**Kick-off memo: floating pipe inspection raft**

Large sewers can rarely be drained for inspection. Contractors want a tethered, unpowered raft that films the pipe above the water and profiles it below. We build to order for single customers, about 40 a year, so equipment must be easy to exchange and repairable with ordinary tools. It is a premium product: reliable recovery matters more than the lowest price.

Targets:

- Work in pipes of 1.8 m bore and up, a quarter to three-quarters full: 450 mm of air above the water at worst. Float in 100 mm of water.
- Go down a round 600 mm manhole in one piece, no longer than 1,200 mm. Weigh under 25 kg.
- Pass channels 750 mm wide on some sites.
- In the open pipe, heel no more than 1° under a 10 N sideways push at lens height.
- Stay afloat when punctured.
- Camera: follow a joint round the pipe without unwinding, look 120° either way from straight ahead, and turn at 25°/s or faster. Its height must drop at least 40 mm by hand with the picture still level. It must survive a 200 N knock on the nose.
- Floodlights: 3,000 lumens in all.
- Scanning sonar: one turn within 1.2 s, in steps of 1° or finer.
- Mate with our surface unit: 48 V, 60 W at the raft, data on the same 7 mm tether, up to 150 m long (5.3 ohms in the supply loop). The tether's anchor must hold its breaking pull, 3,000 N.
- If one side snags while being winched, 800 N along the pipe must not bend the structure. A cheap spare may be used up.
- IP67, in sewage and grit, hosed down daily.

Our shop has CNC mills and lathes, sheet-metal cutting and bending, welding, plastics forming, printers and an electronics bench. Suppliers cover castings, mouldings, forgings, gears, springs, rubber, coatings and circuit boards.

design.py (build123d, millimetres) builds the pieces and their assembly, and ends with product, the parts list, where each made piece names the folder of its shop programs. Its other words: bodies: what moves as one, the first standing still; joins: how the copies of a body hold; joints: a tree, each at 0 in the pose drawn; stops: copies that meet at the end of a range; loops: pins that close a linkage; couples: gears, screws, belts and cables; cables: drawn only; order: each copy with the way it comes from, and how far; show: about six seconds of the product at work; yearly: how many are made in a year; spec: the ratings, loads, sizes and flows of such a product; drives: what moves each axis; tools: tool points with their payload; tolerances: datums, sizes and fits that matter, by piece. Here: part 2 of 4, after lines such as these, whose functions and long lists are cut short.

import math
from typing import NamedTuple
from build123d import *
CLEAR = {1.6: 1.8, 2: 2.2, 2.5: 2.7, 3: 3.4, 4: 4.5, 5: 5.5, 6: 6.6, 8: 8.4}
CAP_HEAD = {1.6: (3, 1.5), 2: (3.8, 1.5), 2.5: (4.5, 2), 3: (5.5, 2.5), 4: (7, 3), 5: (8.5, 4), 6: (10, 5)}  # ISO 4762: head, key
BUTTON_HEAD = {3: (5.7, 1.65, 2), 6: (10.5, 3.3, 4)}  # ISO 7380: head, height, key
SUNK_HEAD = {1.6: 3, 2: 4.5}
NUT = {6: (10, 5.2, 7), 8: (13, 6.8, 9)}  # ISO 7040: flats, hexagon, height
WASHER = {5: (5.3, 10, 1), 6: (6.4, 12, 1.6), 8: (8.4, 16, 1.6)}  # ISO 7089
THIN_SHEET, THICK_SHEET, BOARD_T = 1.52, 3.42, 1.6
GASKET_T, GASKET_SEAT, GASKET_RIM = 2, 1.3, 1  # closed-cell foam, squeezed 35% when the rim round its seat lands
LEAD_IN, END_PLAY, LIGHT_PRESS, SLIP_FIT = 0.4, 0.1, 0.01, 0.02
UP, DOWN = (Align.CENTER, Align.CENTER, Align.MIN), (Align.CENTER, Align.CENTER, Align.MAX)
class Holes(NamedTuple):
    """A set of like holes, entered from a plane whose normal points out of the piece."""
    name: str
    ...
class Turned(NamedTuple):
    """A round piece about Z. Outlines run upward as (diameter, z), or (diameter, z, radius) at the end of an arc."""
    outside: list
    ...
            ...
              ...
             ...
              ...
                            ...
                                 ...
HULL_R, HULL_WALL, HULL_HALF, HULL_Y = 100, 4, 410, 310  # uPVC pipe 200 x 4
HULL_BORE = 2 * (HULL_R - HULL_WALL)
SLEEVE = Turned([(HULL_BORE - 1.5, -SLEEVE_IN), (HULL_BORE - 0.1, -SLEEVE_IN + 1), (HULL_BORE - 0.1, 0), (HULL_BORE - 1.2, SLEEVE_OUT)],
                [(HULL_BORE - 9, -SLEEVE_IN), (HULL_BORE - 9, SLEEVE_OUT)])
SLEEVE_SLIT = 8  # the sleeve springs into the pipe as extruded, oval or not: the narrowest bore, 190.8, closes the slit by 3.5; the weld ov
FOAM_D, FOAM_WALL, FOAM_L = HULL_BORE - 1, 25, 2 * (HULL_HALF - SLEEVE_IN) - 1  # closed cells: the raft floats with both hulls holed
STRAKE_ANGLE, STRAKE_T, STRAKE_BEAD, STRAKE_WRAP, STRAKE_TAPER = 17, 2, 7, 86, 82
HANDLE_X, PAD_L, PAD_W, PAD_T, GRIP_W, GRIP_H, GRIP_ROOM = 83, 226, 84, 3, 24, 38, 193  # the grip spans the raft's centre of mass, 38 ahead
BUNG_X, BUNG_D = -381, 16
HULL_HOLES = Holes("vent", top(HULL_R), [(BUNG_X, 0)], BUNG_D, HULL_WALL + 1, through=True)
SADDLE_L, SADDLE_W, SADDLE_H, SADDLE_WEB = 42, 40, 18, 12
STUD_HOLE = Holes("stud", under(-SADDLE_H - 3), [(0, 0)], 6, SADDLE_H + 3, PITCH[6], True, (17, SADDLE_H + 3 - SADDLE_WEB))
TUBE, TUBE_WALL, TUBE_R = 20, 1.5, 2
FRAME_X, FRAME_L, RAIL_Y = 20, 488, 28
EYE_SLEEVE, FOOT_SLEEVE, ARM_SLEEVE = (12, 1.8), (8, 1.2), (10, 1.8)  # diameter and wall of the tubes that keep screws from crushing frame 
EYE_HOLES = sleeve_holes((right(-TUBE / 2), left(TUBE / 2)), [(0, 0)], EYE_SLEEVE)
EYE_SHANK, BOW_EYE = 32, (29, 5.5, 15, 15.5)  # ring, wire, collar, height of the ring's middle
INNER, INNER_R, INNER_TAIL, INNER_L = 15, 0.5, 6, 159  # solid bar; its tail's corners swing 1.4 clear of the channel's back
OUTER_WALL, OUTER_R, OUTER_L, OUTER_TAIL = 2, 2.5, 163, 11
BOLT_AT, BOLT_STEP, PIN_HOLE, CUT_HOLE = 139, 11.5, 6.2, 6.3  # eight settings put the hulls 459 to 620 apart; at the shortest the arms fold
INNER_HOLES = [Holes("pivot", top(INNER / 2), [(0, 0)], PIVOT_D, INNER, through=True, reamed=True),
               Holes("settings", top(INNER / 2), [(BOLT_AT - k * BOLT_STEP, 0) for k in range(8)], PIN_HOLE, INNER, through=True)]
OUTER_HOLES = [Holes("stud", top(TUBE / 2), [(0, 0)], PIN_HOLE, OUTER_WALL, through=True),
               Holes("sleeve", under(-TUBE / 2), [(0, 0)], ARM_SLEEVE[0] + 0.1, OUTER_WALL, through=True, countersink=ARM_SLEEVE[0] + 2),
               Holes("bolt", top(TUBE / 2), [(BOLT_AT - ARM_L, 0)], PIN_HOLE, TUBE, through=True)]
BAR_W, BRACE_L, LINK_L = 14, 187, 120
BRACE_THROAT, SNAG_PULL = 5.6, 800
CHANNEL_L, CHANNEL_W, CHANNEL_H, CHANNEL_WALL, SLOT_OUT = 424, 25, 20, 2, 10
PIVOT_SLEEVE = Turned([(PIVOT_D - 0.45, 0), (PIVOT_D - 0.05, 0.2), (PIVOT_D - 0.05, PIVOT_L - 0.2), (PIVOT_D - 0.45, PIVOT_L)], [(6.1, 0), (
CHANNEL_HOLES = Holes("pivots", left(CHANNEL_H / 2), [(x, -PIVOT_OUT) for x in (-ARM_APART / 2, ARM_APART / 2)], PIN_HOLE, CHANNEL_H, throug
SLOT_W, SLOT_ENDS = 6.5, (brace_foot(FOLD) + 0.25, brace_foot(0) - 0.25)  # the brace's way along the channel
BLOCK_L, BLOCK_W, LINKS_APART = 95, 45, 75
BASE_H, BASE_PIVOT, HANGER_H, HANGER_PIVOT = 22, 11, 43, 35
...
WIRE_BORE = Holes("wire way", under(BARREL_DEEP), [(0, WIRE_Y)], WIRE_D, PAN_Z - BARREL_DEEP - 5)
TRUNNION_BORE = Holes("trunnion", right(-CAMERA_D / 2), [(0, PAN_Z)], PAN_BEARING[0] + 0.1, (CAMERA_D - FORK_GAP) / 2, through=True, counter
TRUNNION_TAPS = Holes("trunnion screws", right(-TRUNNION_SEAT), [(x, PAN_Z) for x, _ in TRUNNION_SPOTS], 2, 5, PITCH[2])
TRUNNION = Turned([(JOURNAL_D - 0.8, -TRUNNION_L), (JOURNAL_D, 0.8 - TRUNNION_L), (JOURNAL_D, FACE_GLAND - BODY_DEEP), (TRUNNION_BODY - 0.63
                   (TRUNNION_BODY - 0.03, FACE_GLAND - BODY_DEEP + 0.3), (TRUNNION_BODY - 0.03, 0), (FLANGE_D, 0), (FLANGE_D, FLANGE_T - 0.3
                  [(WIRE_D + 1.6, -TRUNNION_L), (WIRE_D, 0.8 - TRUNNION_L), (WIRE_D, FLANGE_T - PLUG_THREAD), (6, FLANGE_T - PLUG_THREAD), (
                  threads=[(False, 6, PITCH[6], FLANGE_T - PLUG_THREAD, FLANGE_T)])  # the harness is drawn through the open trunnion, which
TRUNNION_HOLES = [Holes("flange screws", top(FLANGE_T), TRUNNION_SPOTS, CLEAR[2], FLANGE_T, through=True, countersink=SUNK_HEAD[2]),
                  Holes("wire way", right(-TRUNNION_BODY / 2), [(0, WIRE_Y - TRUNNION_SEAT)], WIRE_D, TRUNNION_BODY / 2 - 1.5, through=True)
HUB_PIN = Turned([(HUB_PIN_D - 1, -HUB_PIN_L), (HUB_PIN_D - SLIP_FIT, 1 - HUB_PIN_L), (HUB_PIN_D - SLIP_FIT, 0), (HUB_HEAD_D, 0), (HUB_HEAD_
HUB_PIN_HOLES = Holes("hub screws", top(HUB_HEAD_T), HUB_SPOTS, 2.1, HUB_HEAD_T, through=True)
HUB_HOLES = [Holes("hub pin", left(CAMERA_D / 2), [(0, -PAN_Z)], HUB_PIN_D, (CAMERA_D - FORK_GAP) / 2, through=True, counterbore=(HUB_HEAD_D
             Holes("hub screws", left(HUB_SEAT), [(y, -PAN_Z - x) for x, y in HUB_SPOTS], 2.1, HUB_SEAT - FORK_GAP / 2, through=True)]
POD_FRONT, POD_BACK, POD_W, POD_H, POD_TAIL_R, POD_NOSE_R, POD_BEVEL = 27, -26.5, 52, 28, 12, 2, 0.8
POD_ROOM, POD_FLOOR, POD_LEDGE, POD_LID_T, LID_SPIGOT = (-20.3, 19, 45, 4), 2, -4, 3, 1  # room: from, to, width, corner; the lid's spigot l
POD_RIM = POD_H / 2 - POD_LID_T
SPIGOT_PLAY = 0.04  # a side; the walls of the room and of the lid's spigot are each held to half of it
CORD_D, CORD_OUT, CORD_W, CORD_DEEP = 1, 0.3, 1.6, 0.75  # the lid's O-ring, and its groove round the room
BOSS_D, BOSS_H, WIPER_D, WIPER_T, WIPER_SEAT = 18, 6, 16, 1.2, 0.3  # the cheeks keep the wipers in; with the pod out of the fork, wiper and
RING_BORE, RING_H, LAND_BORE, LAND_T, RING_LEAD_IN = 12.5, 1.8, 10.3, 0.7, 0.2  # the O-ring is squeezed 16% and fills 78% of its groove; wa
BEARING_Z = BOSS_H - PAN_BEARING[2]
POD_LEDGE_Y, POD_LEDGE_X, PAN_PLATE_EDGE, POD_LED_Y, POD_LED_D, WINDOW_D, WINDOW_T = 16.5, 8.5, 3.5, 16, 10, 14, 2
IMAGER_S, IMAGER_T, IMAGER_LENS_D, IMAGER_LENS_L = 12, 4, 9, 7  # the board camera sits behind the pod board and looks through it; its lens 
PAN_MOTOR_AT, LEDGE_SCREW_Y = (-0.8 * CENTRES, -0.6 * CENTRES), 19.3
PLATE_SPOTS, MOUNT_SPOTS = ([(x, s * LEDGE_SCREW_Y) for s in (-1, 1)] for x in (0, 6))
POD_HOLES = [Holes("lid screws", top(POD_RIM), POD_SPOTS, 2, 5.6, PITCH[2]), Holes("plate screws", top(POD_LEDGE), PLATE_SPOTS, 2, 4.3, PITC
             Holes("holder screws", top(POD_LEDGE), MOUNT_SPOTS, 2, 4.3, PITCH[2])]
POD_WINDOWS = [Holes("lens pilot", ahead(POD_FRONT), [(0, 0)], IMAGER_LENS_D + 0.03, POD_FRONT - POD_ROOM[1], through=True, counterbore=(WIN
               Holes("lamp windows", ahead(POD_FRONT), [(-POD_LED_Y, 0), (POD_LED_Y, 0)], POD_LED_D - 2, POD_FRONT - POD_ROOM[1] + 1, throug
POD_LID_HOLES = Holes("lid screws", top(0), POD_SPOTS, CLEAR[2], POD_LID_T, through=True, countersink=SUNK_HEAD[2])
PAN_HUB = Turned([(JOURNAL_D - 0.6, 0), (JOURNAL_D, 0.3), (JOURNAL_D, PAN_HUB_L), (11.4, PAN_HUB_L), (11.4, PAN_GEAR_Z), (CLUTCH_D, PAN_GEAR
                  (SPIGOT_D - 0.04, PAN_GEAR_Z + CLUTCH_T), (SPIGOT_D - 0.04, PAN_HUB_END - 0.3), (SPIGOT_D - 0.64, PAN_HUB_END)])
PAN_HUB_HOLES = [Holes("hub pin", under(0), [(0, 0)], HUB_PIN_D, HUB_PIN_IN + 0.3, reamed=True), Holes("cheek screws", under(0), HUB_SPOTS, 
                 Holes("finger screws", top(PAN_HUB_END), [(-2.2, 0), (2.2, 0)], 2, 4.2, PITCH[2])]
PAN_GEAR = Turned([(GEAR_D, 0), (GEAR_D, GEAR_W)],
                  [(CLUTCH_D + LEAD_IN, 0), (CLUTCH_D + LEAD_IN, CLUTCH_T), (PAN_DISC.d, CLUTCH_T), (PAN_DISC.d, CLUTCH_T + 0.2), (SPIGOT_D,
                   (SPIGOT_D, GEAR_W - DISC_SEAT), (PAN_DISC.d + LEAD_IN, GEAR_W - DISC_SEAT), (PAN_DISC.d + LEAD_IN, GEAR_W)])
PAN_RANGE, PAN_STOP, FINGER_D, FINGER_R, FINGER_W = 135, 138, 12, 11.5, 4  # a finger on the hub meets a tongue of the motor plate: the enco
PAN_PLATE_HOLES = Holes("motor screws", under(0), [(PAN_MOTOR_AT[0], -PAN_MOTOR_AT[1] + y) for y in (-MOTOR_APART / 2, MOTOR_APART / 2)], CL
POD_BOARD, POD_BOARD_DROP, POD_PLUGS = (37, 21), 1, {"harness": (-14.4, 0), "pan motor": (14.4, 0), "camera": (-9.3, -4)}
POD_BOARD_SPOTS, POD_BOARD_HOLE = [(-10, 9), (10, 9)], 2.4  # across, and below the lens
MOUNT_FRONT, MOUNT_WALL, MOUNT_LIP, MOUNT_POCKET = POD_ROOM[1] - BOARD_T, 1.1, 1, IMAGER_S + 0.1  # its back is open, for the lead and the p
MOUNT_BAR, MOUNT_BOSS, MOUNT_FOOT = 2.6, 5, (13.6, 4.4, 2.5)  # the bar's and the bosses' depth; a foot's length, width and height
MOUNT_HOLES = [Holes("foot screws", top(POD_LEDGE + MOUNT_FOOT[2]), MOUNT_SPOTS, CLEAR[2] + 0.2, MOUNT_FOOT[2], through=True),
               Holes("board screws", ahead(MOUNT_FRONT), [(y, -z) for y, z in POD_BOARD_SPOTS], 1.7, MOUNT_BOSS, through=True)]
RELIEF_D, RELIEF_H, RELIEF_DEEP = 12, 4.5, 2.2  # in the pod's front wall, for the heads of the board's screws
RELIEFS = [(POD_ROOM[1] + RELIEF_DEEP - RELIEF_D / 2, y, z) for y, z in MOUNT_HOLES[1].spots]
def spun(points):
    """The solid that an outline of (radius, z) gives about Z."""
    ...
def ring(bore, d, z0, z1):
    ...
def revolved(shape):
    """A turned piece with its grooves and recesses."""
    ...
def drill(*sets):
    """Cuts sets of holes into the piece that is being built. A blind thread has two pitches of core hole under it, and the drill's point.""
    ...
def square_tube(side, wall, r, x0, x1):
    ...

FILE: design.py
def mitred(length):
    """Frame tube, mitred at both ends, its long side toward +Y; the length is that of its middle."""
    with BuildPart() as tube:
        add(square_tube(TUBE, TUBE_WALL, TUBE_R, -length, length))
        with BuildSketch():
            Polygon((TUBE - length / 2, -TUBE), (length / 2 - TUBE, -TUBE), (length / 2 + TUBE, TUBE), (-length / 2 - TUBE, TUBE), align=None)
        extrude(amount=TUBE, both=True, mode=Mode.INTERSECT)
    return tube.part


def tooth_gaps(teeth):
    """The gaps of an involute gear, 20 degrees, with a tooth on +X."""
    r, pressure = MODULE * teeth / 2, math.radians(20)
    base, root, tip = r * math.cos(pressure), r - 1.25 * MODULE, r + 1.2 * MODULE
    involute = lambda a: math.tan(a) - a
    half = lambda at: math.degrees((math.pi * MODULE / 2 + BACKLASH) / (2 * r) - involute(pressure) + involute(math.acos(min(base / at, 1))))
    radii = [root, r - 0.5 * MODULE, r + 0.4 * MODULE, tip]
    with BuildSketch() as gaps:
        with BuildLine():
            flanks = [[polar(at, 180 / teeth + s * half(at)) for at in radii] for s in (-1, 1)]
            for flank in flanks:
                Line(*flank[:2])
                ThreePointArc(*flank[1:])
            Line(flanks[0][0], flanks[1][0])
            Line(flanks[0][-1], flanks[1][-1])
        make_face()
    return [Rot(0, 0, 360 * k / teeth) * gaps.face() for k in range(teeth)]


def cut_teeth(teeth, z, width):
    extrude([Pos(0, 0, z) * gap for gap in tooth_gaps(teeth)], amount=width, dir=(0, 0, 1), mode=Mode.SUBTRACT)


def hexagon(flats, z0, z1):
    with BuildPart() as prism:
        with BuildSketch(top(z0)):
            RegularPolygon(flats / 2, 6, major_radius=False)
        extrude(amount=z1 - z0)
    return prism.part


# ================================================================ hulls
def make_hull_tube():
    with BuildPart() as tube:
        with BuildSketch(Plane.YZ):
            Circle(HULL_R)
            Circle(HULL_BORE / 2, mode=Mode.SUBTRACT)
        extrude(amount=HULL_HALF, both=True)
        drill(HULL_HOLES)
    return tube.part


def make_dome():
    with BuildPart() as dome:
        add(spun([(HULL_R, 0), (0, HULL_R, HULL_R), (0, HULL_BORE / 2), (HULL_BORE / 2, 0, -HULL_BORE / 2)]))
    return dome.part


def make_joint_sleeve():
    with BuildPart() as sleeve:
        add(revolved(SLEEVE))
        Box(HULL_R, SLEEVE_SLIT, HULL_R, align=(Align.MIN, Align.CENTER, Align.CENTER), mode=Mode.SUBTRACT)
    return sleeve.part


def make_foam_core():
    with BuildPart() as core:
        with BuildSketch(Plane.YZ):
            Circle(FOAM_D / 2)
            Circle(FOAM_D / 2 - FOAM_WALL, mode=Mode.SUBTRACT)
        extrude(amount=FOAM_L / 2, both=True)
    return core.part


def make_saddle():
    with BuildPart() as saddle:
        Box(SADDLE_L, SADDLE_W, 2 * SADDLE_H, align=DOWN)
        with Locations((0, 0, -SADDLE_H - HULL_R)):
            Cylinder(HULL_R, SADDLE_L, rotation=(0, 90, 0), mode=Mode.SUBTRACT)
        drill(STUD_HOLE)
    return saddle.part


def make_strake():
    """Flexible rubbing strake as it lies on the hull's -Y side and round both domes."""
    inner, outer = HULL_R + 0.1, HULL_R + STRAKE_T
    with BuildPart() as strake:
        with BuildSketch(Plane.YZ) as section:
            with BuildLine():
                ThreePointArc(*[polar(inner, 180 + a) for a in (-STRAKE_ANGLE, 0, STRAKE_ANGLE)])
                Line(polar(inner, 180 + STRAKE_ANGLE), polar(outer - 0.7, 180 + STRAKE_ANGLE))
                ThreePointArc(polar(outer - 0.7, 180 + STRAKE_ANGLE), polar(outer, 191), polar(outer + 0.5, 185))
                ThreePointArc(polar(outer + 0.5, 185), polar(HULL_R + STRAKE_BEAD, 181), polar(outer + 0.5, 177))
                ThreePointArc(polar(outer + 0.5, 177), polar(outer, 170), polar(outer - 0.7, 180 - STRAKE_ANGLE))
                Line(polar(outer - 0.7, 180 - STRAKE_ANGLE), polar(inner, 180 - STRAKE_ANGLE))
            make_face()
        extrude(amount=HULL_HALF, both=True)
        for s in (-1, 1):
            revolve(Pos(s * HULL_HALF, 0, 0) * section.sketch, Axis((s * HULL_HALF, 0, 0), (0, 0, s)), STRAKE_WRAP)
        with BuildSketch(Plane.YZ):
            for s in (-1, 1):  # its ends are trimmed to the bead
                Polygon(*[(0, s * STRAKE_BEAD), (0, s * HULL_R / 3), (-STRAKE_TAPER, s * HULL_R / 3)][::s], align=None)
        extrude(amount=HULL_HALF + 2 * HULL_R, both=True, mode=Mode.SUBTRACT)
    return strake.part


def make_handle():
    """Moulded boat handle on its pad, about the hull's axis."""
    with BuildPart() as handle:
        with BuildSketch(top(HULL_R / 2)) as plan:
            Polygon(*[(a * PAD_L * x, b * PAD_W * y) for a, b, turn in ((1, 1, 1), (-1, 1, -1), (-1, -1, 1), (1, -1, -1)) for x, y in ((0.5, 0.34), (0.24, 0.5))[::turn]], align=None)
            fillet(plan.vertices(), 8)
        extrude(amount=HULL_R)
        Cylinder(HULL_R + PAD_T, 2 * PAD_L, rotation=(0, 90, 0), mode=Mode.INTERSECT)
        with BuildSketch(Plane.XZ) as grip:
            with Locations((0, HULL_R + GRIP_H / 2)):
                Trapezoid(GRIP_ROOM + 28, GRIP_H, 85)
            fillet(grip.vertices().group_by(Axis.Y)[-1], 16)
            with BuildSketch(mode=Mode.SUBTRACT) as opening:
                with Locations((0, HULL_R + 12)):
                    Trapezoid(GRIP_ROOM, 24, 85)
                fillet(opening.vertices().group_by(Axis.Y)[-1], 9)
        bar = extrude(amount=GRIP_W / 2, both=True, mode=Mode.PRIVATE)
        add(bar.fillet(5, [e for e in bar.edges() if e.center().Z > HULL_R + 1 and abs(e.center().Y) > 1]))
        Cylinder(HULL_R + 0.1, 2 * PAD_L, rotation=(0, 90, 0), mode=Mode.SUBTRACT)
    return handle.part


def make_bung():
    """Vent socket with its oval flange and winged plug, about the hull's axis; one solid, drawn shut"""
    with BuildPart() as bung:
        with BuildSketch(top(HULL_R - 8)):
            Ellipse(13, 26)
        extrude(amount=11)
        Cylinder(HULL_R + 0.1, 60, rotation=(0, 90, 0), mode=Mode.SUBTRACT)
        add(spun([(0, HULL_R - 3.5), (BUNG_D / 2 - 0.1, HULL_R - 3.5), (BUNG_D / 2 - 0.1, HULL_R + 1), (10, HULL_R + 1), (10, HULL_R + 10), (12, HULL_R + 10), (12, HULL_R + 14), (7, HULL_R + 17), (0, HULL_R + 17)]))
        with BuildSketch(Plane.XZ) as wing:
            with Locations((0, HULL_R + 23)):
                Trapezoid(17, 14, 75)
            fillet(wing.vertices().group_by(Axis.Y)[-1], 4)
        extrude(amount=2, both=True)
    return bung.part


# ================================================================ frame and arms
def make_rail():
    with BuildPart() as rail:
        add(mitred(FRAME_L - TUBE))
        drill(*RAIL_HOLES)
    return rail.part


def make_crosspiece():
    with BuildPart() as cross:
        add(mitred(2 * RAIL_Y))
        drill(*EYE_HOLES)
    return cross.part


def crush_sleeve(d, wall, length=TUBE):
    with BuildPart() as sleeve:
        with BuildSketch():
            Circle(d / 2)
            Circle(d / 2 - wall, mode=Mode.SUBTRACT)
        extrude(amount=-length)
    return sleeve.part


def make_eye_sleeve():
    return crush_sleeve(*EYE_SLEEVE)


def make_foot_sleeve():
    return crush_sleeve(*FOOT_SLEEVE)


def make_arm_sleeve():
    return crush_sleeve(*ARM_SLEEVE, TUBE - OUTER_WALL)


def make_pivot_sleeve():
    return revolved(PIVOT_SLEEVE)


def make_channel():
    """Its back lies on z = 0 and its flanges point to +Z."""
    with BuildPart() as channel:
        Box(CHANNEL_L, CHANNEL_H, CHANNEL_W, align=UP)
        with Locations((0, 0, CHANNEL_WALL)):
            Box(CHANNEL_L, CHANNEL_H - 2 * CHANNEL_WALL, CHANNEL_W, align=UP, mode=Mode.SUBTRACT)
        with BuildSketch(Plane.XZ):
            with Locations((sum(SLOT_ENDS) / 2, SLOT_OUT)):
                SlotCenterToCenter(SLOT_ENDS[1] - SLOT_ENDS[0], SLOT_W)
        extrude(amount=CHANNEL_H, both=True, mode=Mode.SUBTRACT)
        drill(CHANNEL_HOLES)
    return channel.part


def make_inner_arm():
    with BuildPart() as arm:
        with BuildSketch(ahead(-INNER_TAIL)):
            RectangleRounded(INNER, INNER, INNER_R)
        extrude(amount=INNER_L)
        drill(*INNER_HOLES)
    return arm.part


def make_outer_arm():
    with BuildPart() as arm:
        add(square_tube(TUBE, OUTER_WALL, OUTER_R, OUTER_TAIL - OUTER_L, OUTER_TAIL))
        drill(*OUTER_HOLES)
    return arm.part


def flat_bar(length, hole):
    with BuildSketch() as bar:
        with Locations((length / 2, 0)):
            SlotCenterToCenter(length, BAR_W)
        with Locations((0, 0), (length, 0)):
            Circle(hole / 2, mode=Mode.SUBTRACT)
    return bar.sketch


def make_brace():
    with BuildPart() as brace:
        with BuildSketch():
            add(flat_bar(BRACE_L, CUT_HOLE))
            Rectangle(BAR_W, BRACE_THROAT, align=(Align.MAX, Align.CENTER), mode=Mode.SUBTRACT)
        extrude(amount=THICK_SHEET)
    return brace.part


def make_link():
    with BuildPart() as link:
        extrude(flat_bar(LINK_L, LINK_HOLE), amount=THICK_SHEET, dir=(0, 0, 1))
    return link.part


def make_link_bush():
    return revolved(LINK_BUSH)


# ================================================================ mast, auxiliary light and hanger
def make_mast_base():
    with BuildPart() as base:
        Box(BLOCK_L, BLOCK_W, BASE_H, align=UP)
        Box(BLOCK_L, TONGUE_W, TONGUE_H, align=DOWN)
        drill(BASE_HOLES, STOP_HOLES, *pivots(BASE_PIVOT))
    return base.part


def make_hanger_block():
    with BuildPart() as block:
        Box(BLOCK_L, BLOCK_W, HANGER_H, align=DOWN)
        Box(BLOCK_L, TONGUE_W, TONGUE_H, align=UP)
        drill(HANGER_HOLES, *pivots(-HANGER_PIVOT))
    return block.part


def make_mast_head():
    with BuildPart() as head:
        with BuildSketch(Plane.XZ):
            Polygon((-BLOCK_L / 2, -HEAD_BELOW), (BLOCK_L / 2, -HEAD_BELOW), (BLOCK_L / 2, CAMERA_RISE - SPLIT), (HEAD_STEP, CAMERA_RISE - SPLIT), (HEAD_STEP, HEAD_ABOVE), (-BLOCK_L / 2, HEAD_ABOVE), align=None)
        extrude(amount=BLOCK_W / 2, both=True)
        with Locations((0, 0, CAMERA_RISE)):
            Cylinder(SOCKET_D / 2, BLOCK_L, rotation=(0, 90, 0), mode=Mode.SUBTRACT)
        drill(HEAD_HOLES, *pivots(0))
    return head.part


def half_round(r, rise, corner, bore, foot=SPLIT):
    """A disc that is cut off just above the camera's axis and straddles the socket."""
    with BuildSketch() as shape:
        with Locations((0, rise)):
            Circle(r)
        with Locations((0, foot)):
            Rectangle(4 * r, 2 * r, align=(Align.CENTER, Align.MAX), mode=Mode.SUBTRACT)
        if corner:
            fillet(shape.vertices().group_by(Axis.Y)[0], corner)
        Circle(bore / 2, mode=Mode.SUBTRACT)
    return shape.sketch


def lamp_seat(inset):
    """The hood's face, so far within its edge."""
    with BuildSketch() as seat:
        add(half_round(HOOD_R - inset, HOOD_RISE, HOOD_CORNER - inset, SOCKET_D + 2 * inset, SPLIT + inset))
        fillet([v for v in seat.vertices() if abs(v.X) < SOCKET_D], 3)
    return seat.sketch


def led_arc(width):
    with BuildSketch() as arc:
        with BuildLine() as middle:
            CenterArc((0, HOOD_RISE), LED_R, LED_ANGLES[0], LED_ANGLES[-1] - LED_ANGLES[0])
        SlotArc(middle.edge(), width)
    return arc.sketch


def make_lamp_hood():
    """Housing of the auxiliary light, in one with the cap that clamps the camera socket."""
    with BuildPart() as hood:
        extrude(half_round(HOOD_R, HOOD_RISE, HOOD_CORNER, SOCKET_D), amount=HOOD_T, dir=(0, 0, -1))
        extrude(half_round(CAP_R, 0, 0, SOCKET_D), amount=HOOD_T + CAP_L, dir=(0, 0, -1))
        extrude(lamp_seat(GASKET_RIM), amount=GASKET_SEAT, dir=(0, 0, -1), mode=Mode.SUBTRACT)
        extrude(led_arc(LED_ROOM_W), amount=LED_ROOM_H, dir=(0, 0, -1), mode=Mode.SUBTRACT)
        drill(HOOD_HOLES, FACE_SCREW_HOLES, FACE_SCREW_WELLS, LED_BOARD_HOLES, LED_GLAND_HOLE)
    return hood.part


def make_lamp_face():
    with BuildPart() as face:
        extrude(half_round(HOOD_R, HOOD_RISE, HOOD_CORNER, SOCKET_D + 1), amount=FACE_T, dir=(0, 0, 1))
        drill(*FACE_HOLES)
    return face.part


def make_lamp_gasket():
    with BuildPart() as gasket:
        with BuildSketch():
            add(lamp_seat(GASKET_RIM + 0.1))
            add(led_arc(LED_ROOM_W - 1), mode=Mode.SUBTRACT)
            with Locations(FACE_SPOTS):
                Circle(CLEAR[2.5] / 2, mode=Mode.SUBTRACT)
        extrude(amount=GASKET_T)
    return gasket.part


def make_lamp_board():
    with BuildPart() as board:
        with BuildSketch():
            add(led_arc(LED_ROOM_W - 1))
            with Locations(LED_BOARD_HOLES.spots):
                Circle(CLEAR[2] / 2, mode=Mode.SUBTRACT)
            with Locations(LED_WIRE_SPOT):
                Circle(2, mode=Mode.SUBTRACT)
        extrude(amount=BOARD_T)
    return board.part


def make_lamp_arm():
    return revolved(LAMP_ARM)


def make_sonar_cradle():
    with BuildPart() as cradle:
        Box(CRADLE_L, BLOCK_W, CRADLE_T)
        with Locations((JAW_X, 0, 0)):
            Box(JAW_L, BLOCK_W, SONAR_DROP - SPLIT, align=DOWN)
        with Locations((0, 0, -SONAR_DROP)):
            Cylinder(JAW_BORE / 2, CRADLE_L, rotation=(0, 90, 0), mode=Mode.SUBTRACT)
        drill(*CRADLE_HOLES, *pivots(0))
    return cradle.part


def make_sonar_jaw():
    with BuildPart() as jaw:
        Box(JAW_L, BLOCK_W, JAW_H, align=DOWN)
        with Locations((0, 0, SPLIT)):
            Cylinder(JAW_BORE / 2, JAW_L, rotation=(0, 90, 0), mode=Mode.SUBTRACT)
        drill(JAW_HOLES)
    return jaw.part


def make_liner():
    return ring(LINER_BORE, LINER_D, -JAW_L / 2, JAW_L / 2)


# ================================================================ sonar
def make_sonar_body():
    with BuildPart() as body:
        add(revolved(SONAR_BODY))
        drill(FEED_TAPS, SCAN_PLATE_TAPS, *CAP_SCREW_HOLES)
    return body.part


def scan_plate_blank():
    with BuildSketch() as blank:
        Circle(SCAN_PLATE_D / 2)
        Circle(STEPPER_PILOT / 2 + 0.1, mode=Mode.SUBTRACT)
        with Locations([polar(OIL_WAY_R, a) for a in (0, 180, 270)]):
            Circle(OIL_WAY_D / 2, mode=Mode.SUBTRACT)
    return blank.sketch


def make_scan_motor_plate():
    with BuildPart() as plate:
        extrude(scan_plate_blank(), amount=THIN_SHEET, dir=(0, 0, 1))
        drill(*SCAN_PLATE_HOLES)
    return plate.part


def make_sonar_end_cap():
    with BuildPart() as cap:
        add(revolved(SONAR_CAP))
        drill(*SONAR_CAP_HOLES)
    return cap.part


def make_sonar_boot():
    return revolved(BOOT)


def make_sonar_tip():
    return revolved(TIP)


def make_oil_sponge():
    with BuildPart() as sponge:
        with BuildSketch():
            Circle(OIL_BORE / 2 - 0.2)
            Circle(SPONGE_BORE / 2, mode=Mode.SUBTRACT)
            SlotCenterToCenter(math.dist(*FEED_TAPS.spots), SPONGE_SLOT, mode=Mode.SUBTRACT)
        extrude(amount=SPONGE_T)
    return sponge.part


def make_transducer_carrier():
    with BuildPart() as carrier:
        add(revolved(CARRIER))
        with Locations((0, -PIEZO_FLAT, CARRIER_FLAT_Z)):
            Box(CARRIER_D, CARRIER_D, CARRIER_L, align=(Align.CENTER, Align.MAX, Align.MIN), mode=Mode.SUBTRACT)
        drill(CARRIER_HOLE)
    return carrier.part


def make_board_holder():
    """A spine between two rings; the rear one is screwed to the end cap."""
    spots = [(y, -HOLDER_MIDDLE - x) for x, y in SONAR_BOARD_SPOTS]
    with BuildPart() as holder:
        with Locations((0, -2, 0)):
            Box(SONAR_BORE, 2, HOLDER_L, align=(Align.CENTER, Align.MAX, Align.MIN))
        with Locations((HOLDER_NOTCH[0], 0, HOLDER_L)):
            Box(HOLDER_NOTCH[1], SONAR_BORE, HOLDER_NOTCH[2], align=DOWN, mode=Mode.SUBTRACT)
        Cylinder(SONAR_BORE / 2, HOLDER_RING, align=UP)
        Cylinder(6, HOLDER_RING, align=UP, mode=Mode.SUBTRACT)
        add(ring(21, SONAR_BORE, HOLDER_L - HOLDER_RING, HOLDER_L))
        with BuildSketch(left(0)):
            with Locations(spots):
                Circle(2.6)
        extrude(amount=-6)
        Cylinder(SONAR_BORE / 2 - 0.3, HOLDER_L, align=UP, mode=Mode.INTERSECT)
        drill(HOLDER_HOLES, Holes("board screws", left(0), spots, 1.7, 6, through=True),
              Holes("wire way", left(0), [(HOLDER_WAY[1], -HOLDER_MIDDLE - HOLDER_WAY[0])], 3.5, 6, through=True))
    return holder.part


def circuit_board(size, spots, d, corner=2):
    with BuildPart() as board:
        with BuildSketch():
            RectangleRounded(*size, corner)
            if spots:
                with Locations(spots):
                    Circle(d / 2, mode=Mode.SUBTRACT)
        extrude(amount=BOARD_T)
    return board.part


def make_sonar_board():
    return circuit_board(SONAR_BOARD, SONAR_BOARD_SPOTS, CLEAR[2])


# ================================================================ junction box
def box_room():
    """The box's inside, which leaves a post in each corner."""
    with BuildSketch() as room:
        Rectangle(BOX_L - 2 * BOX_WALL, BOX_W - 2 * BOX_POST)
        Rectangle(BOX_L - 2 * BOX_POST, BOX_W - 2 * BOX_WALL)
        fillet([v for v in room.vertices() if abs(v.X) > BOX_L / 2 - BOX_POST + 1 or abs(v.Y) > BOX_W / 2 - BOX_POST + 1], ROOM_R)
    return room.sketch


def box_wells():
    """The two lower rooms, between the ledges that carry the board and take the foot screws."""
    length = BOX_L / 2 - BOX_WALL - 1 - BRIDGE_L / 2
    with BuildSketch() as wells:
        with GridLocations(BRIDGE_L + length, 0, 2, 1):
            RectangleRounded(length, 2 * LEDGE_Y, ROOM_R)
    return wells.sketch


def box_seat(inset):
    """The lid's underside, so far within its edge."""
    with BuildSketch() as seat:
        RectangleRounded(BOX_L - 2 * inset, BOX_W - 2 * inset, BOX_R - inset)
    return seat.sketch


def make_junction_box():
    with BuildPart() as box:
        with BuildSketch():
            RectangleRounded(BOX_L, BOX_W, BOX_R)
        extrude(amount=BOX_H)
        extrude(Pos(0, 0, LEDGE_H) * box_room(), amount=BOX_H, dir=(0, 0, 1), mode=Mode.SUBTRACT)
        extrude(Pos(0, 0, BOX_WALL) * box_wells(), amount=LEDGE_H, dir=(0, 0, 1), mode=Mode.SUBTRACT)
        drill(*BOX_TOP_HOLES, FOOT_HOLES, FRONT_GLANDS, SIDE_GLANDS, *STERN_HOLES)
    return box.part


def make_box_lid():
    with BuildPart() as lid:
        with BuildSketch():
            RectangleRounded(BOX_L, BOX_W, BOX_R)
        extrude(amount=LID_H)
        chamfer(lid.faces().sort_by(Axis.Z)[-1].edges(), LID_CHAMFER)
        extrude(box_seat(GASKET_RIM), amount=GASKET_SEAT, dir=(0, 0, 1), mode=Mode.SUBTRACT)
        extrude(box_room(), amount=LID_H - BOX_WALL, dir=(0, 0, 1), mode=Mode.SUBTRACT)
        drill(LID_HOLES)
    return lid.part

def make_box_gasket():
    with BuildPart() as gasket:
        with BuildSketch():
            add(box_seat(GASKET_RIM + 0.1))
            add(box_room(), mode=Mode.SUBTRACT)
            with Locations(LID_SPOTS):
                Circle(CLEAR[4] / 2, mode=Mode.SUBTRACT)
        extrude(amount=GASKET_T)
    return gasket.part


def make_tether_plate():
    with BuildPart() as plate:
        with BuildSketch():
            RectangleRounded(PLATE_W, PLATE_H, PLATE_R)
        extrude(amount=PLATE_T)
        Cylinder(PLATE_SEAL[0] / 2, PLATE_SEAL[1], align=UP, mode=Mode.SUBTRACT)
        drill(*PLATE_HOLES)
    return plate.part


def make_power_board():
    return circuit_board(POWER_BOARD, four(*POWER_SPOT), 3.2, 3)


# ================================================================ camera
def make_camera_socket():
    with BuildPart() as socket:
        add(revolved(SOCKET))
        drill(*SOCKET_HOLES)
    return socket.part


def make_lock_ring():
    return revolved(LOCK_RING)


def make_spindle():
    with BuildPart() as spindle:
        add(revolved(SPINDLE))
        drill(*SPINDLE_HOLES)
    return spindle.part


def make_rear_cap():
    with BuildPart() as cap:
        add(revolved(REAR_CAP))
        drill(REAR_CAP_HOLES, *DIMPLES)
    return cap.part


def make_bearing_spacer():
    return revolved(SPACER)


def make_inner_spacer():
    return revolved(INNER_SPACER)


def make_roll_gear():
    with BuildPart() as gear:
        add(revolved(ROLL_GEAR))
        cut_teeth(GEAR_TEETH, ROLL_GEAR_L - GEAR_W, GEAR_W)
    return gear.part


def make_pinion():
    with BuildPart() as pinion:
        add(revolved(PINION))
        cut_teeth(PINION_TEETH, 0, PINION_W)
        drill(PINION_HOLE)
    return pinion.part


def roll_plate_blank():
    """A quadrant; its notch is open, so that the slip ring's lead is laid in from the side."""
    with BuildSketch() as blank:
        Circle(DECK_R)
        with Locations((ROLL_PLATE_EDGE, ROLL_PLATE_EDGE)):
            Rectangle(2 * DECK_R, 2 * DECK_R, align=(Align.MIN, Align.MIN), mode=Mode.INTERSECT)
        fillet(blank.vertices(), 1.5)
        with Locations((SLIP_STUB / 2 + 0.5, 0)):
            Rectangle(DECK_R, SLIP_FLATS + 0.2, align=(Align.MAX, Align.CENTER), mode=Mode.SUBTRACT)
        with Locations(ROLL_MOTOR_AT):
            Circle(MOTOR_BOSS / 2 + 0.1, mode=Mode.SUBTRACT)
        with Locations(ROLL_PLATE_SPOTS):
            Circle(CLEAR[2] / 2, mode=Mode.SUBTRACT)
    return blank.sketch


def make_roll_motor_plate():
    with BuildPart() as plate:
        extrude(roll_plate_blank(), amount=THIN_SHEET, dir=(0, 0, 1))
        drill(ROLL_PLATE_HOLES)
    return plate.part


def make_drive_board():
    with BuildPart() as board:
        with BuildSketch() as plan:
            Circle(DECK_R)
            with Locations((0, DRIVE_EDGE)):
                Rectangle(2 * DECK_R, 2 * DECK_R, align=(Align.CENTER, Align.MIN), mode=Mode.SUBTRACT)
            fillet(plan.vertices().group_by(Axis.Y)[-1], 2)
            with Locations(DRIVE_SPOTS):
                Circle(CLEAR[2] / 2, mode=Mode.SUBTRACT)
        extrude(amount=BOARD_T)
    return board.part


def make_fork():
    with BuildPart() as fork:
        add(revolved(FORK))
        with Locations((0, 0, FORK_ROOT)):
            Box(2 * CAMERA_D, FORK_GAP, 2 * CAMERA_D, align=UP, mode=Mode.SUBTRACT)
        for d, depth in TRUNNION_STEPS:
            with Locations(right(-TRUNNION_SEAT).location * Pos(0, PAN_Z)):
                Cylinder(d / 2, depth, align=DOWN, mode=Mode.SUBTRACT)
        drill(TRUNNION_BORE, TRUNNION_TAPS, WIRE_BORE, *HUB_HOLES, *GRUB_HOLES)
    return fork.part


def make_hub_pin():
    with BuildPart() as pin:
        add(revolved(HUB_PIN))
        drill(HUB_PIN_HOLES)
    return pin.part


def make_trunnion():
    with BuildPart() as trunnion:
        add(revolved(TRUNNION))
        drill(*TRUNNION_HOLES)
    return trunnion.part


def pod_plan():
    with BuildSketch() as plan:
        with Locations(((POD_FRONT + POD_BACK) / 2, 0)):
            Rectangle(POD_FRONT - POD_BACK, POD_W)
        fillet(plan.vertices().group_by(Axis.X)[0], POD_TAIL_R)
        fillet(plan.vertices().group_by(Axis.X)[-1], POD_NOSE_R)
    return plan.sketch


def pod_room(inset=0):
    back, front, width, corner = POD_ROOM
    with BuildSketch() as room:
        with Locations(((back + front) / 2, 0)):
            RectangleRounded(front - back - 2 * inset, width - 2 * inset, corner - inset)
    return room.sketch


def register(z, inset=0):
    """The tolerances of the four walls by which the pod and its lid find each other."""
    back, front, width, _ = POD_ROOM
    walls = [(back + inset, 0), (front - inset, 0), (0, inset - width / 2), (0, width / 2 - inset)]
    return {"features": [{"at": [round(x, 2), round(y, 2), z], "place": SPIGOT_PLAY / 2} for x, y in walls]}


def pod_well():
    """The pod's lower room, between the ledges of the motor plate and round the bearing's boss."""
    with BuildSketch() as well:
        add(pod_room())
        with Locations(*[(POD_LEDGE_X - POD_W, s * (POD_LEDGE_Y + POD_W / 2)) for s in (-1, 1)]):
            Rectangle(2 * POD_W, POD_W, mode=Mode.SUBTRACT)
        fillet([v for v in well.vertices() if abs(abs(v.Y) - POD_LEDGE_Y) < 0.01 and v.X < 0 or abs(v.X - POD_LEDGE_X) < 0.01 and abs(v.Y) > POD_LEDGE_Y + 1], POD_ROOM[3])
    return well.sketch


SEAL_STEPS = [(WIPER_D + 0.1, WIPER_SEAT), (RING_BORE, WIPER_SEAT + RING_H)]  # diameter, floor, cut from outside: wiper, O-ring
SEAT_STEPS = [(LAND_BORE, WIPER_SEAT + RING_H), (RING_BORE, WIPER_SEAT + RING_H + LAND_T), (PAN_BEARING[1] + SLIP_FIT, BEARING_Z)]  # cut from inside: land, relief of the inner ring, bonded bearing


def bearing_seat():
    """The room of a pod's wiper, O-ring, land and bearing, from its outer face upward."""
    with BuildPart() as seat:
        for d, floor in SEAL_STEPS:
            add(ring(0, d, 0, floor))
        for d, floor in SEAT_STEPS:
            add(ring(0, d, floor, BOSS_H))
        add(spun([(0, WIPER_SEAT), (RING_BORE / 2 + RING_LEAD_IN, WIPER_SEAT), (RING_BORE / 2, WIPER_SEAT + RING_LEAD_IN), (0, WIPER_SEAT + RING_LEAD_IN)]))
        add(spun([(0, BOSS_H - 0.3), (SEAT_STEPS[-1][0] / 2, BOSS_H - 0.3), (SEAT_STEPS[-1][0] / 2 + 0.3, BOSS_H), (0, BOSS_H)]))
    return seat.part


def make_pod():
    with BuildPart() as pod:
        extrude(Pos(0, 0, -POD_H / 2) * pod_plan(), amount=POD_RIM + POD_H / 2, dir=(0, 0, 1))
        chamfer(pod.faces().sort_by(Axis.Z)[0].edges(), POD_BEVEL)
        extrude(Pos(0, 0, POD_LEDGE) * pod_room(), amount=POD_H, dir=(0, 0, 1), mode=Mode.SUBTRACT)
        extrude(Pos(0, 0, POD_FLOOR - POD_H / 2) * pod_well(), amount=POD_H, dir=(0, 0, 1), mode=Mode.SUBTRACT)
        with Locations((0, 0, -POD_H / 2)):
            Cylinder(BOSS_D / 2, BOSS_H, align=UP)
            add(bearing_seat(), mode=Mode.SUBTRACT)
        with Locations(RELIEFS):
            Cylinder(RELIEF_D / 2, RELIEF_H, mode=Mode.SUBTRACT)
        drill(*POD_HOLES, *POD_WINDOWS)
    return pod.part


def make_pod_lid():
    with BuildPart() as lid:
        extrude(pod_plan(), amount=POD_LID_T, dir=(0, 0, -1))
        extrude(pod_room(SPIGOT_PLAY), amount=POD_LID_T + LID_SPIGOT, dir=(0, 0, -1))
        chamfer(lid.faces().sort_by(Axis.Z)[0].edges(), 0.3)
        Cylinder(BOSS_D / 2, BOSS_H, align=DOWN)
        add(bearing_seat(), rotation=(180, 0, 0), mode=Mode.SUBTRACT)
        with BuildSketch(top(-POD_LID_T)):
            add(pod_room(-CORD_OUT - CORD_W))
            add(pod_room(-CORD_OUT), mode=Mode.SUBTRACT)
        extrude(amount=CORD_DEEP, mode=Mode.SUBTRACT)
        drill(POD_LID_HOLES)
    return lid.part


def make_pan_hub():
    with BuildPart() as hub:
        add(revolved(PAN_HUB))
        drill(*PAN_HUB_HOLES)
    return hub.part


def make_pan_gear():
    with BuildPart() as gear:
        add(revolved(PAN_GEAR))
        cut_teeth(GEAR_TEETH, 0, GEAR_W)
    return gear.part


def make_stop_finger():
    with BuildPart() as finger:
        with BuildSketch() as plan:
            Rectangle(FINGER_R, FINGER_W, align=(Align.MIN, Align.CENTER))
            fillet(plan.vertices().group_by(Axis.X)[-1], 1)
            Circle(FINGER_D / 2)
            with Locations(PAN_HUB_HOLES[2].spots):
                Circle(CLEAR[2] / 2, mode=Mode.SUBTRACT)
        extrude(amount=THIN_SHEET)
    return finger.part


def finger_way():
    """The opening in the motor plate that the finger sweeps, from stop to stop."""
    apex = -FINGER_W / 2 / math.sin(math.radians(PAN_STOP))
    with BuildSketch() as opening:
        Circle(FINGER_R + 0.7)
        Polygon((apex, 0), polar(2 * FINGER_R, PAN_STOP, apex), polar(2 * FINGER_R, -PAN_STOP, apex), align=None, mode=Mode.SUBTRACT)
        Circle(FINGER_D / 2 + 0.6)
    return opening.sketch


def pan_plate_blank():
    with BuildSketch() as blank:
        add(pod_room(0.2))
        with Locations((PAN_PLATE_EDGE, 0)):
            Rectangle(POD_W, POD_W, align=(Align.MIN, Align.CENTER), mode=Mode.SUBTRACT)
        add(finger_way(), mode=Mode.SUBTRACT)
        fillet(blank.vertices().group_by(Axis.X)[-1], 1.5)
        with Locations(PAN_MOTOR_AT):
            Circle(MOTOR_BOSS / 2 + 0.1, mode=Mode.SUBTRACT)
        with Locations(PLATE_SPOTS):
            Circle(CLEAR[2] / 2, mode=Mode.SUBTRACT)
    return blank.sketch


def make_pan_motor_plate():
    with BuildPart() as plate:
        extrude(pan_plate_blank(), amount=THIN_SHEET, dir=(0, 0, 1))
        drill(PAN_PLATE_HOLES)
    return plate.part


def make_pod_board():
    with BuildPart() as board:
        with BuildSketch():
            with Locations((0, POD_BOARD_DROP)):
                RectangleRounded(*POD_BOARD, 1)
            Circle(IMAGER_LENS_D / 2 + 0.1, mode=Mode.SUBTRACT)
            with Locations(POD_BOARD_SPOTS):
                Circle(POD_BOARD_HOLE / 2, mode=Mode.SUBTRACT)
        extrude(amount=BOARD_T)
    return board.part


def make_camera_holder():
    """A frame round the board camera, on a bar below the board's parts; a leg at each end rises to a foot."""
    face, bottom, (foot_l, foot_w, foot_h) = ahead(MOUNT_FRONT), -POD_BOARD[1] / 2 - POD_BOARD_DROP, MOUNT_FOOT
    with BuildPart() as holder:
        with BuildSketch(face):
            with Locations((0, bottom)):
                Rectangle(2 * LEDGE_SCREW_Y, POD_LEDGE - bottom, align=(Align.CENTER, Align.MIN))
            Rectangle(2 * LEDGE_SCREW_Y - foot_w, MOUNT_POCKET, mode=Mode.SUBTRACT)
        extrude(amount=-MOUNT_BAR)
        with BuildSketch(face):
            with Locations(MOUNT_HOLES[1].spots):
                Rectangle(MOUNT_BOSS, MOUNT_BOSS)
        extrude(amount=-MOUNT_BOSS)
        with BuildSketch(face):
            Rectangle(MOUNT_POCKET + 2 * MOUNT_WALL, MOUNT_POCKET + 2 * MOUNT_WALL)
        extrude(amount=-IMAGER_T - MOUNT_WALL)
        with Locations(face):
            Box(MOUNT_POCKET, MOUNT_POCKET, IMAGER_T, align=DOWN, mode=Mode.SUBTRACT)
        with Locations(face.offset(-IMAGER_T)):
            Box(IMAGER_S - 2 * MOUNT_LIP, 2 * IMAGER_S, MOUNT_WALL, align=DOWN, mode=Mode.SUBTRACT)
        with Locations([(MOUNT_FRONT, y, POD_LEDGE) for _, y in MOUNT_SPOTS]):
            Box(foot_l, foot_w, foot_h, align=(Align.MAX, Align.CENTER, Align.MIN))
        drill(*MOUNT_HOLES)
    return holder.part


# ================================================================ bought parts
def shank(m, length):
    lead = min(0.12 * m, 0.6)
    return [(0, -length), (m / 2 - lead, -length), (m / 2, lead - length)]


def cap_screw(m, length):
    head, key = CAP_HEAD[m]
    with BuildPart() as screw:
        add(spun([*shank(m, length), (m / 2, 0), (head / 2, 0), (head / 2, 0.9 * m), (head / 2 - 0.09 * m, m), (0, m)]))
        add(hexagon(key, 0.45 * m, m), mode=Mode.SUBTRACT)
    return screw.part


def button_screw(m, length):
    head, height, key = BUTTON_HEAD[m]
    with BuildPart() as screw:
        add(spun([*shank(m, length), (m / 2, 0), (head / 2, 0), (head / 2, 0.15 * height), (0.22 * head, height, 0.55 * head), (0, height)]))
        add(hexagon(key, 0.4 * height, height), mode=Mode.SUBTRACT)
    return screw.part


def sunk_screw(m, length):
    with BuildPart() as screw:
        add(spun([*shank(m, length), (m / 2, (m - SUNK_HEAD[m]) / 2), (SUNK_HEAD[m] / 2, 0), (0, 0)]))
        add(hexagon(0.6 * m, -0.4 * m, 0), mode=Mode.SUBTRACT)
    return screw.part


def set_screw(m, length):
    with BuildPart() as screw:
        add(spun([*shank(m, length), (m / 2, 0), (0, 0)]))
        add(hexagon(m / 2, -1.2, 0), mode=Mode.SUBTRACT)
    return screw.part


def shoulder_screw():
    """Its shoulder seats on z = 0."""
    (neck, neck_l), (head, height, key) = SHOULDER_NECK, SHOULDER_HEAD
    crown = SHOULDER_L + height
    with BuildPart() as screw:
        add(spun([*shank(6, SHOULDER_THREAD), (3, -neck_l), (neck / 2, 0.7 - neck_l), (neck / 2, 0), (SHOULDER_D / 2, 0), (SHOULDER_D / 2, SHOULDER_L),
                  (head / 2, SHOULDER_L), (head / 2, crown - 0.5), (head / 2 - 0.5, crown), (0, crown)]))
        add(hexagon(key, crown - 0.6 * height, crown), mode=Mode.SUBTRACT)
    return screw.part


def hexagon_bolt():
    with BuildPart() as bolt:
        add(spun([*shank(6, 40), (3, 0), (0, 0)]))
        add(hexagon(10, 0, 4))
    return bolt.part


def tapping_screw():
    with BuildPart() as screw:
        add(spun([*shank(2.2, 6.5), (1.1, 0), (2, 0), (2, 0.7), (1.2, 1.6), (0, 1.6)]))
        with Locations((0, 0, 1.6)):
            Box(2, 0.5, 1.6, mode=Mode.SUBTRACT)
            Box(0.5, 2, 1.6, mode=Mode.SUBTRACT)
    return screw.part


def lock_nut(m):
    flats, hexagon_h, height = NUT[m]
    with BuildPart() as nut:
        add(hexagon(flats, 0, hexagon_h))
        add(spun([(0, hexagon_h), (0.47 * flats, hexagon_h), (0.4 * flats, height), (0, height)]))
        Cylinder(m / 2, height, align=UP, mode=Mode.SUBTRACT)
    return nut.part


def dome_nut():
    with BuildPart() as nut:
        add(hexagon(10, 0, 4.8))
        add(spun([(0, 4.8), (4.75, 4.8), (4.75, 7.25), (0, 12, 4.75)]))
        Cylinder(3, 7.2, align=UP, mode=Mode.SUBTRACT)
    return nut.part


def washer(m):
    bore, d, t = WASHER[m]
    return ring(bore, d, 0, t)


def o_ring(bore, cord):
    with BuildPart() as seal:
        Torus((bore + cord) / 2, cord / 2)
    return seal.part


def lid_cord():
    """The pod lid's O-ring as it lies against the inner wall of its groove."""
    way = pod_room(-CORD_OUT - CORD_D / 2).wire()
    with BuildPart() as cord:
        with BuildSketch(Plane(way @ 0, z_dir=way % 0)):
            Circle(CORD_D / 2)
        sweep(path=way)
    return cord.part


def disc_spring(disc):
    """Unloaded, midway between the faces that press it."""
    bore, d, t, free, fitted = disc
    low, high = (fitted - free) / 2, (fitted + free) / 2
    return spun([(bore / 2, high - t), (d / 2, low), (d / 2, low + t), (bore / 2, high)])


def disc_stack(disc, count, bite=0.1):
    """Discs in series, their inner edges at both ends, drawn so far into the faces that press them; one solid"""
    inner, outer, pitch = disc.bore / 2, disc.d / 2, disc.fitted + 2 * bite / count
    cone, end = pitch - disc.t, count * pitch
    outside = [p for k in range(2, count, 2) for p in ((outer, k * pitch - cone), (inner + 0.3, k * pitch), (outer, k * pitch + cone))]
    inside = [p for k in range(count - 1, 0, -2) for p in ((inner, k * pitch + cone), (outer - 0.3, k * pitch), (inner, k * pitch - cone))]
    return spun([(r, z - bite) for r, z in ((inner, 0), (outer, cone), *outside, (outer, end - cone), (inner, end), *inside)])


def dowel(d, length):
    lead = 0.1 * d
    return spun([(0, 0), (d / 2 - lead, 0), (d / 2, lead), (d / 2, length - lead), (d / 2 - lead, length), (0, length)])


def insert(d, z0, z1):
    with BuildPart() as body:
        add(ring(0, d, z0, z1))
        with Locations((0, INSERT_FLAT - d / 2, z0)):
            Box(d, d, z1 - z0, align=(Align.CENTER, Align.MAX, Align.MIN), mode=Mode.SUBTRACT)
    return body.part


def tube_plug():
    with BuildPart() as plug:
        with BuildSketch():
            RectangleRounded(TUBE, TUBE, OUTER_R)
        extrude(amount=2)
        chamfer(plug.faces().sort_by(Axis.Z)[-1].edges(), 0.6)
        with BuildSketch():
            RectangleRounded(TUBE - 2 * OUTER_WALL + 0.08, TUBE - 2 * OUTER_WALL + 0.08, 1)
            RectangleRounded(TUBE - 2 * OUTER_WALL - 3, TUBE - 2 * OUTER_WALL - 3, 1, mode=Mode.SUBTRACT)
        extrude(amount=-5.5)
    return plug.part


def eye_bolt(d, wire, collar, height):
    with BuildPart() as bolt:
        add(spun([*shank(8, EYE_SHANK), (4, 0), (collar / 2, 0), (collar / 2, 2), (2, 6), (0, 6)]))
        with Locations(Location((0, 0, height), (90, 0, 0))):
            Torus((d - wire) / 2, wire / 2)
    return bolt.part


def gland(m, flats, height, cable):
    with BuildPart() as body:
        add(spun([*shank(m, 6), (m / 2, 0), (0.42 * flats, 0), (0.42 * flats, 0.4 * height), (0.48 * flats, 0.4 * height), (0.48 * flats, 0.7 * height), (cable / 2 + 1, height, 0.45 * flats), (0, height)]))
        add(hexagon(flats, 0, 0.24 * height))
        add(hexagon(flats, 0.3 * height, 0.64 * height))
        Cylinder(cable / 2, 3 * height, mode=Mode.SUBTRACT)
    return body.part


def panel_socket():
    """M12 A-coded socket for a tapped M12 x 1 hole."""
    with BuildPart() as socket:
        add(spun([*shank(12, 7), (6, 0), (9, 0), (9, 12), (6, 12), (6, 3), (0, 3)]))
        add(hexagon(19, 0, 3))
    return socket.part


def plug_ring():
    return spun([(0, 3.5), (6, 3.5), (6, 12), (9.5, 12), (9.5, 23), (8, 24), (0, 24)])


def plug_boot(cable):
    return spun([(0, 24), (7, 24), (7, 38), (4.5, 52), (cable / 2 + 0.1, 52), (cable / 2 + 0.1, 44), (0, 44)])


def tether_socket():
    return spun([*shank(16, 8), (8, 0), (13, 0), (13, 4), (10, 4), (10, 16), (0, 16)])


def tether_plug():
    return spun([(10, 4), (12.5, 4), (12.5, 22), (11.5, 23), (11.5, 45), (0, 45), (0, 16.5), (10, 16.5)])


def tether_boot():
    return spun([(0, 45), (11.5, 45), (11.5, 50), (6, 68), (5, 80), (3.6, 80), (3.6, 70), (0, 70)])


def bearing_rings(bore, d, width):
    race = bore + 0.32 * (d - bore)
    return ring(bore, race, 0, width), ring(race + 0.4, d, 0, width)


def lip_seal():
    """As sold: its lip is under the shaft's size, and its case over the seat's."""
    lip, case = SEAL_D / 2 - 0.2, SEAL_OD / 2 + 0.1
    return spun([(lip, 0.8), (lip + 1.2, 0), (case, 0), (case, SEAL_T), (lip + 1.2, SEAL_T), (lip, 1.2)])


def spiral_ring(bore, d):
    with BuildPart() as clip:
        add(ring(bore, d, 0, CLIP_T))
        Box(d, 2, CLIP_T, align=(Align.MIN, Align.CENTER, Align.MIN), mode=Mode.SUBTRACT)
    return clip.part


def standoff():
    with BuildPart() as post:
        add(hexagon(4, 0, POST_L))
        Cylinder(1, POST_THREAD, align=DOWN)
        with Locations((0, 0, POST_L)):
            Cylinder(1, POST_THREAD + 1, align=DOWN, mode=Mode.SUBTRACT)
    return post.part


def motor_can(plane):
    """The can and encoder of a 12 mm gearmotor, behind that plane."""
    with BuildPart() as can:
        with BuildSketch(plane):
            Circle(MOTOR_W / 2)
            Rectangle(MOTOR_W + 1, MOTOR_H, mode=Mode.INTERSECT)
        extrude(amount=-MOTOR_CAN)
        with Locations(plane.offset(-MOTOR_CAN)):
            Cylinder(2.5, 2, align=DOWN)
        with Locations(plane.offset(-MOTOR_CAN - 2)):
            Box(MOTOR_W, MOTOR_H, 1, align=DOWN)
            Cylinder(3.8, MOTOR_ENCODER - 2, align=DOWN)
    return can.part


def gearmotor():
    """Its face lies on z = 0, its shaft points to +Z and its motor lies along +X."""
    with BuildPart() as motor:
        with Locations((-MOTOR_W / 2, 0, 0)):
            Box(WORM_BOX, MOTOR_W, MOTOR_H, align=(Align.MIN, Align.CENTER, Align.MAX))
        add(motor_can(Plane((WORM_BOX - MOTOR_W / 2, 0, -MOTOR_H / 2), (0, 1, 0), (-1, 0, 0))))
        Cylinder(MOTOR_BOSS / 2, 0.8, align=UP)
        Cylinder(MOTOR_SHAFT / 2 + 0.03, 9, mode=Mode.SUBTRACT)
        with Locations((-MOTOR_APART / 2, 0), (MOTOR_APART / 2, 0)):
            Cylinder(0.8, 2.2, align=DOWN, mode=Mode.SUBTRACT)
    return motor.part


def gearmotor_shaft():
    with BuildPart() as shaft:
        add(ring(0, MOTOR_SHAFT, -4.4, MOTOR_SHAFT_L))
        with Locations((0, MOTOR_FLAT - MOTOR_SHAFT / 2, 1)):
            Box(MOTOR_SHAFT, MOTOR_SHAFT, MOTOR_SHAFT_L, align=(Align.CENTER, Align.MIN, Align.MIN), mode=Mode.SUBTRACT)
    return shaft.part


def slip_ring():
    with BuildPart() as capsule:
        Cylinder(SLIP_D / 2, SLIP_L, align=UP)
        with Locations((0, 0, 1.5)):
            Cylinder(SLIP_STUB / 2 + 0.05, SLIP_L, align=UP, mode=Mode.SUBTRACT)
    return capsule.part


def slip_ring_rotor():
    with BuildPart() as rotor:
        add(ring(0, SLIP_STUB, 1.6, SLIP_L + SLIP_STUB_L))
        with Locations(*[(0, s * (SLIP_FLATS + SLIP_STUB) / 2, SLIP_L + 0.5) for s in (-1, 1)]):
            Box(SLIP_STUB, SLIP_STUB, SLIP_STUB_L, align=UP, mode=Mode.SUBTRACT)
    return rotor.part


def stepper():
    with BuildPart() as motor:
        Box(STEPPER_S, STEPPER_S, STEPPER_L, align=DOWN)
        chamfer(motor.edges().filter_by(Axis.Z), 2)
        Cylinder(STEPPER_PILOT / 2, 1.5, align=UP)
        Cylinder(STEPPER_SHAFT / 2 + 0.05, 8, mode=Mode.SUBTRACT)
        with Locations(four(STEPPER_P / 2, STEPPER_P / 2)):
            Cylinder(1, STEPPER_TAPS, align=DOWN, mode=Mode.SUBTRACT)
    return motor.part


def feed_through():
    """Its flange stands on z = 0, with the oil above it."""
    pin, pitch, length = FEED_PINS
    with BuildPart() as header:
        add(revolved(Turned([(FEED_D - 0.85, -FEED_L), (FEED_D - 0.05, LEAD_IN - FEED_L), (FEED_D - 0.05, 0), (FEED_FLANGE, 0), (FEED_FLANGE, FEED_FLANGE_T)], grooves=[FEED_GROOVE])))
        with BuildSketch(top(-FEED_L - length)):
            with GridLocations(pitch, pitch, 3, 3):
                Circle(pin / 2)
        extrude(amount=FEED_L + FEED_FLANGE_T + 2 * length)
        drill(Holes("flange screws", top(FEED_FLANGE_T), FEED_TAPS.spots, CLEAR[2], FEED_FLANGE_T, through=True))
    return header.part


def module(size, chips):
    """An electronic module: its board on z = 0, with shielded blocks (x, length, width, height) on it."""
    with BuildPart() as unit:
        Box(*size, 1, align=UP)
        for x, *block in chips:
            with Locations((x, 0, 1)):
                Box(*block, align=UP)
    return unit.part


def camera_module():
    with BuildPart() as camera:
        Box(IMAGER_S, IMAGER_S, IMAGER_T, align=DOWN)
        Cylinder(IMAGER_LENS_D / 2, IMAGER_LENS_L, align=UP)
        chamfer(camera.faces().sort_by(Axis.Z)[-1].edges(), LEAD_IN)
    return camera.part


def power_led():
    with BuildPart() as led:
        Box(3.5, 2.8, 0.8, align=UP)
    return led.part

def collimator(d, rim, length):
    """LED lens: its rim stands on z = 0 and its cone points down at the LED."""
    return spun([(0, -length), (2, -length), (d / 2 - 1.3, 0), (d / 2, 0), (d / 2, rim), (0, rim)])


FLOOD_FACE = Plane((FLOOD_FRONT, 0, -FLOOD_DROP), (0, 1, 0), (1, 0, 0))
FLOOD_LEDS = [(x * FLOOD_PITCH[0], y * FLOOD_PITCH[1]) for x in (-1, 0, 1) for y in (-0.5, 0.5)]
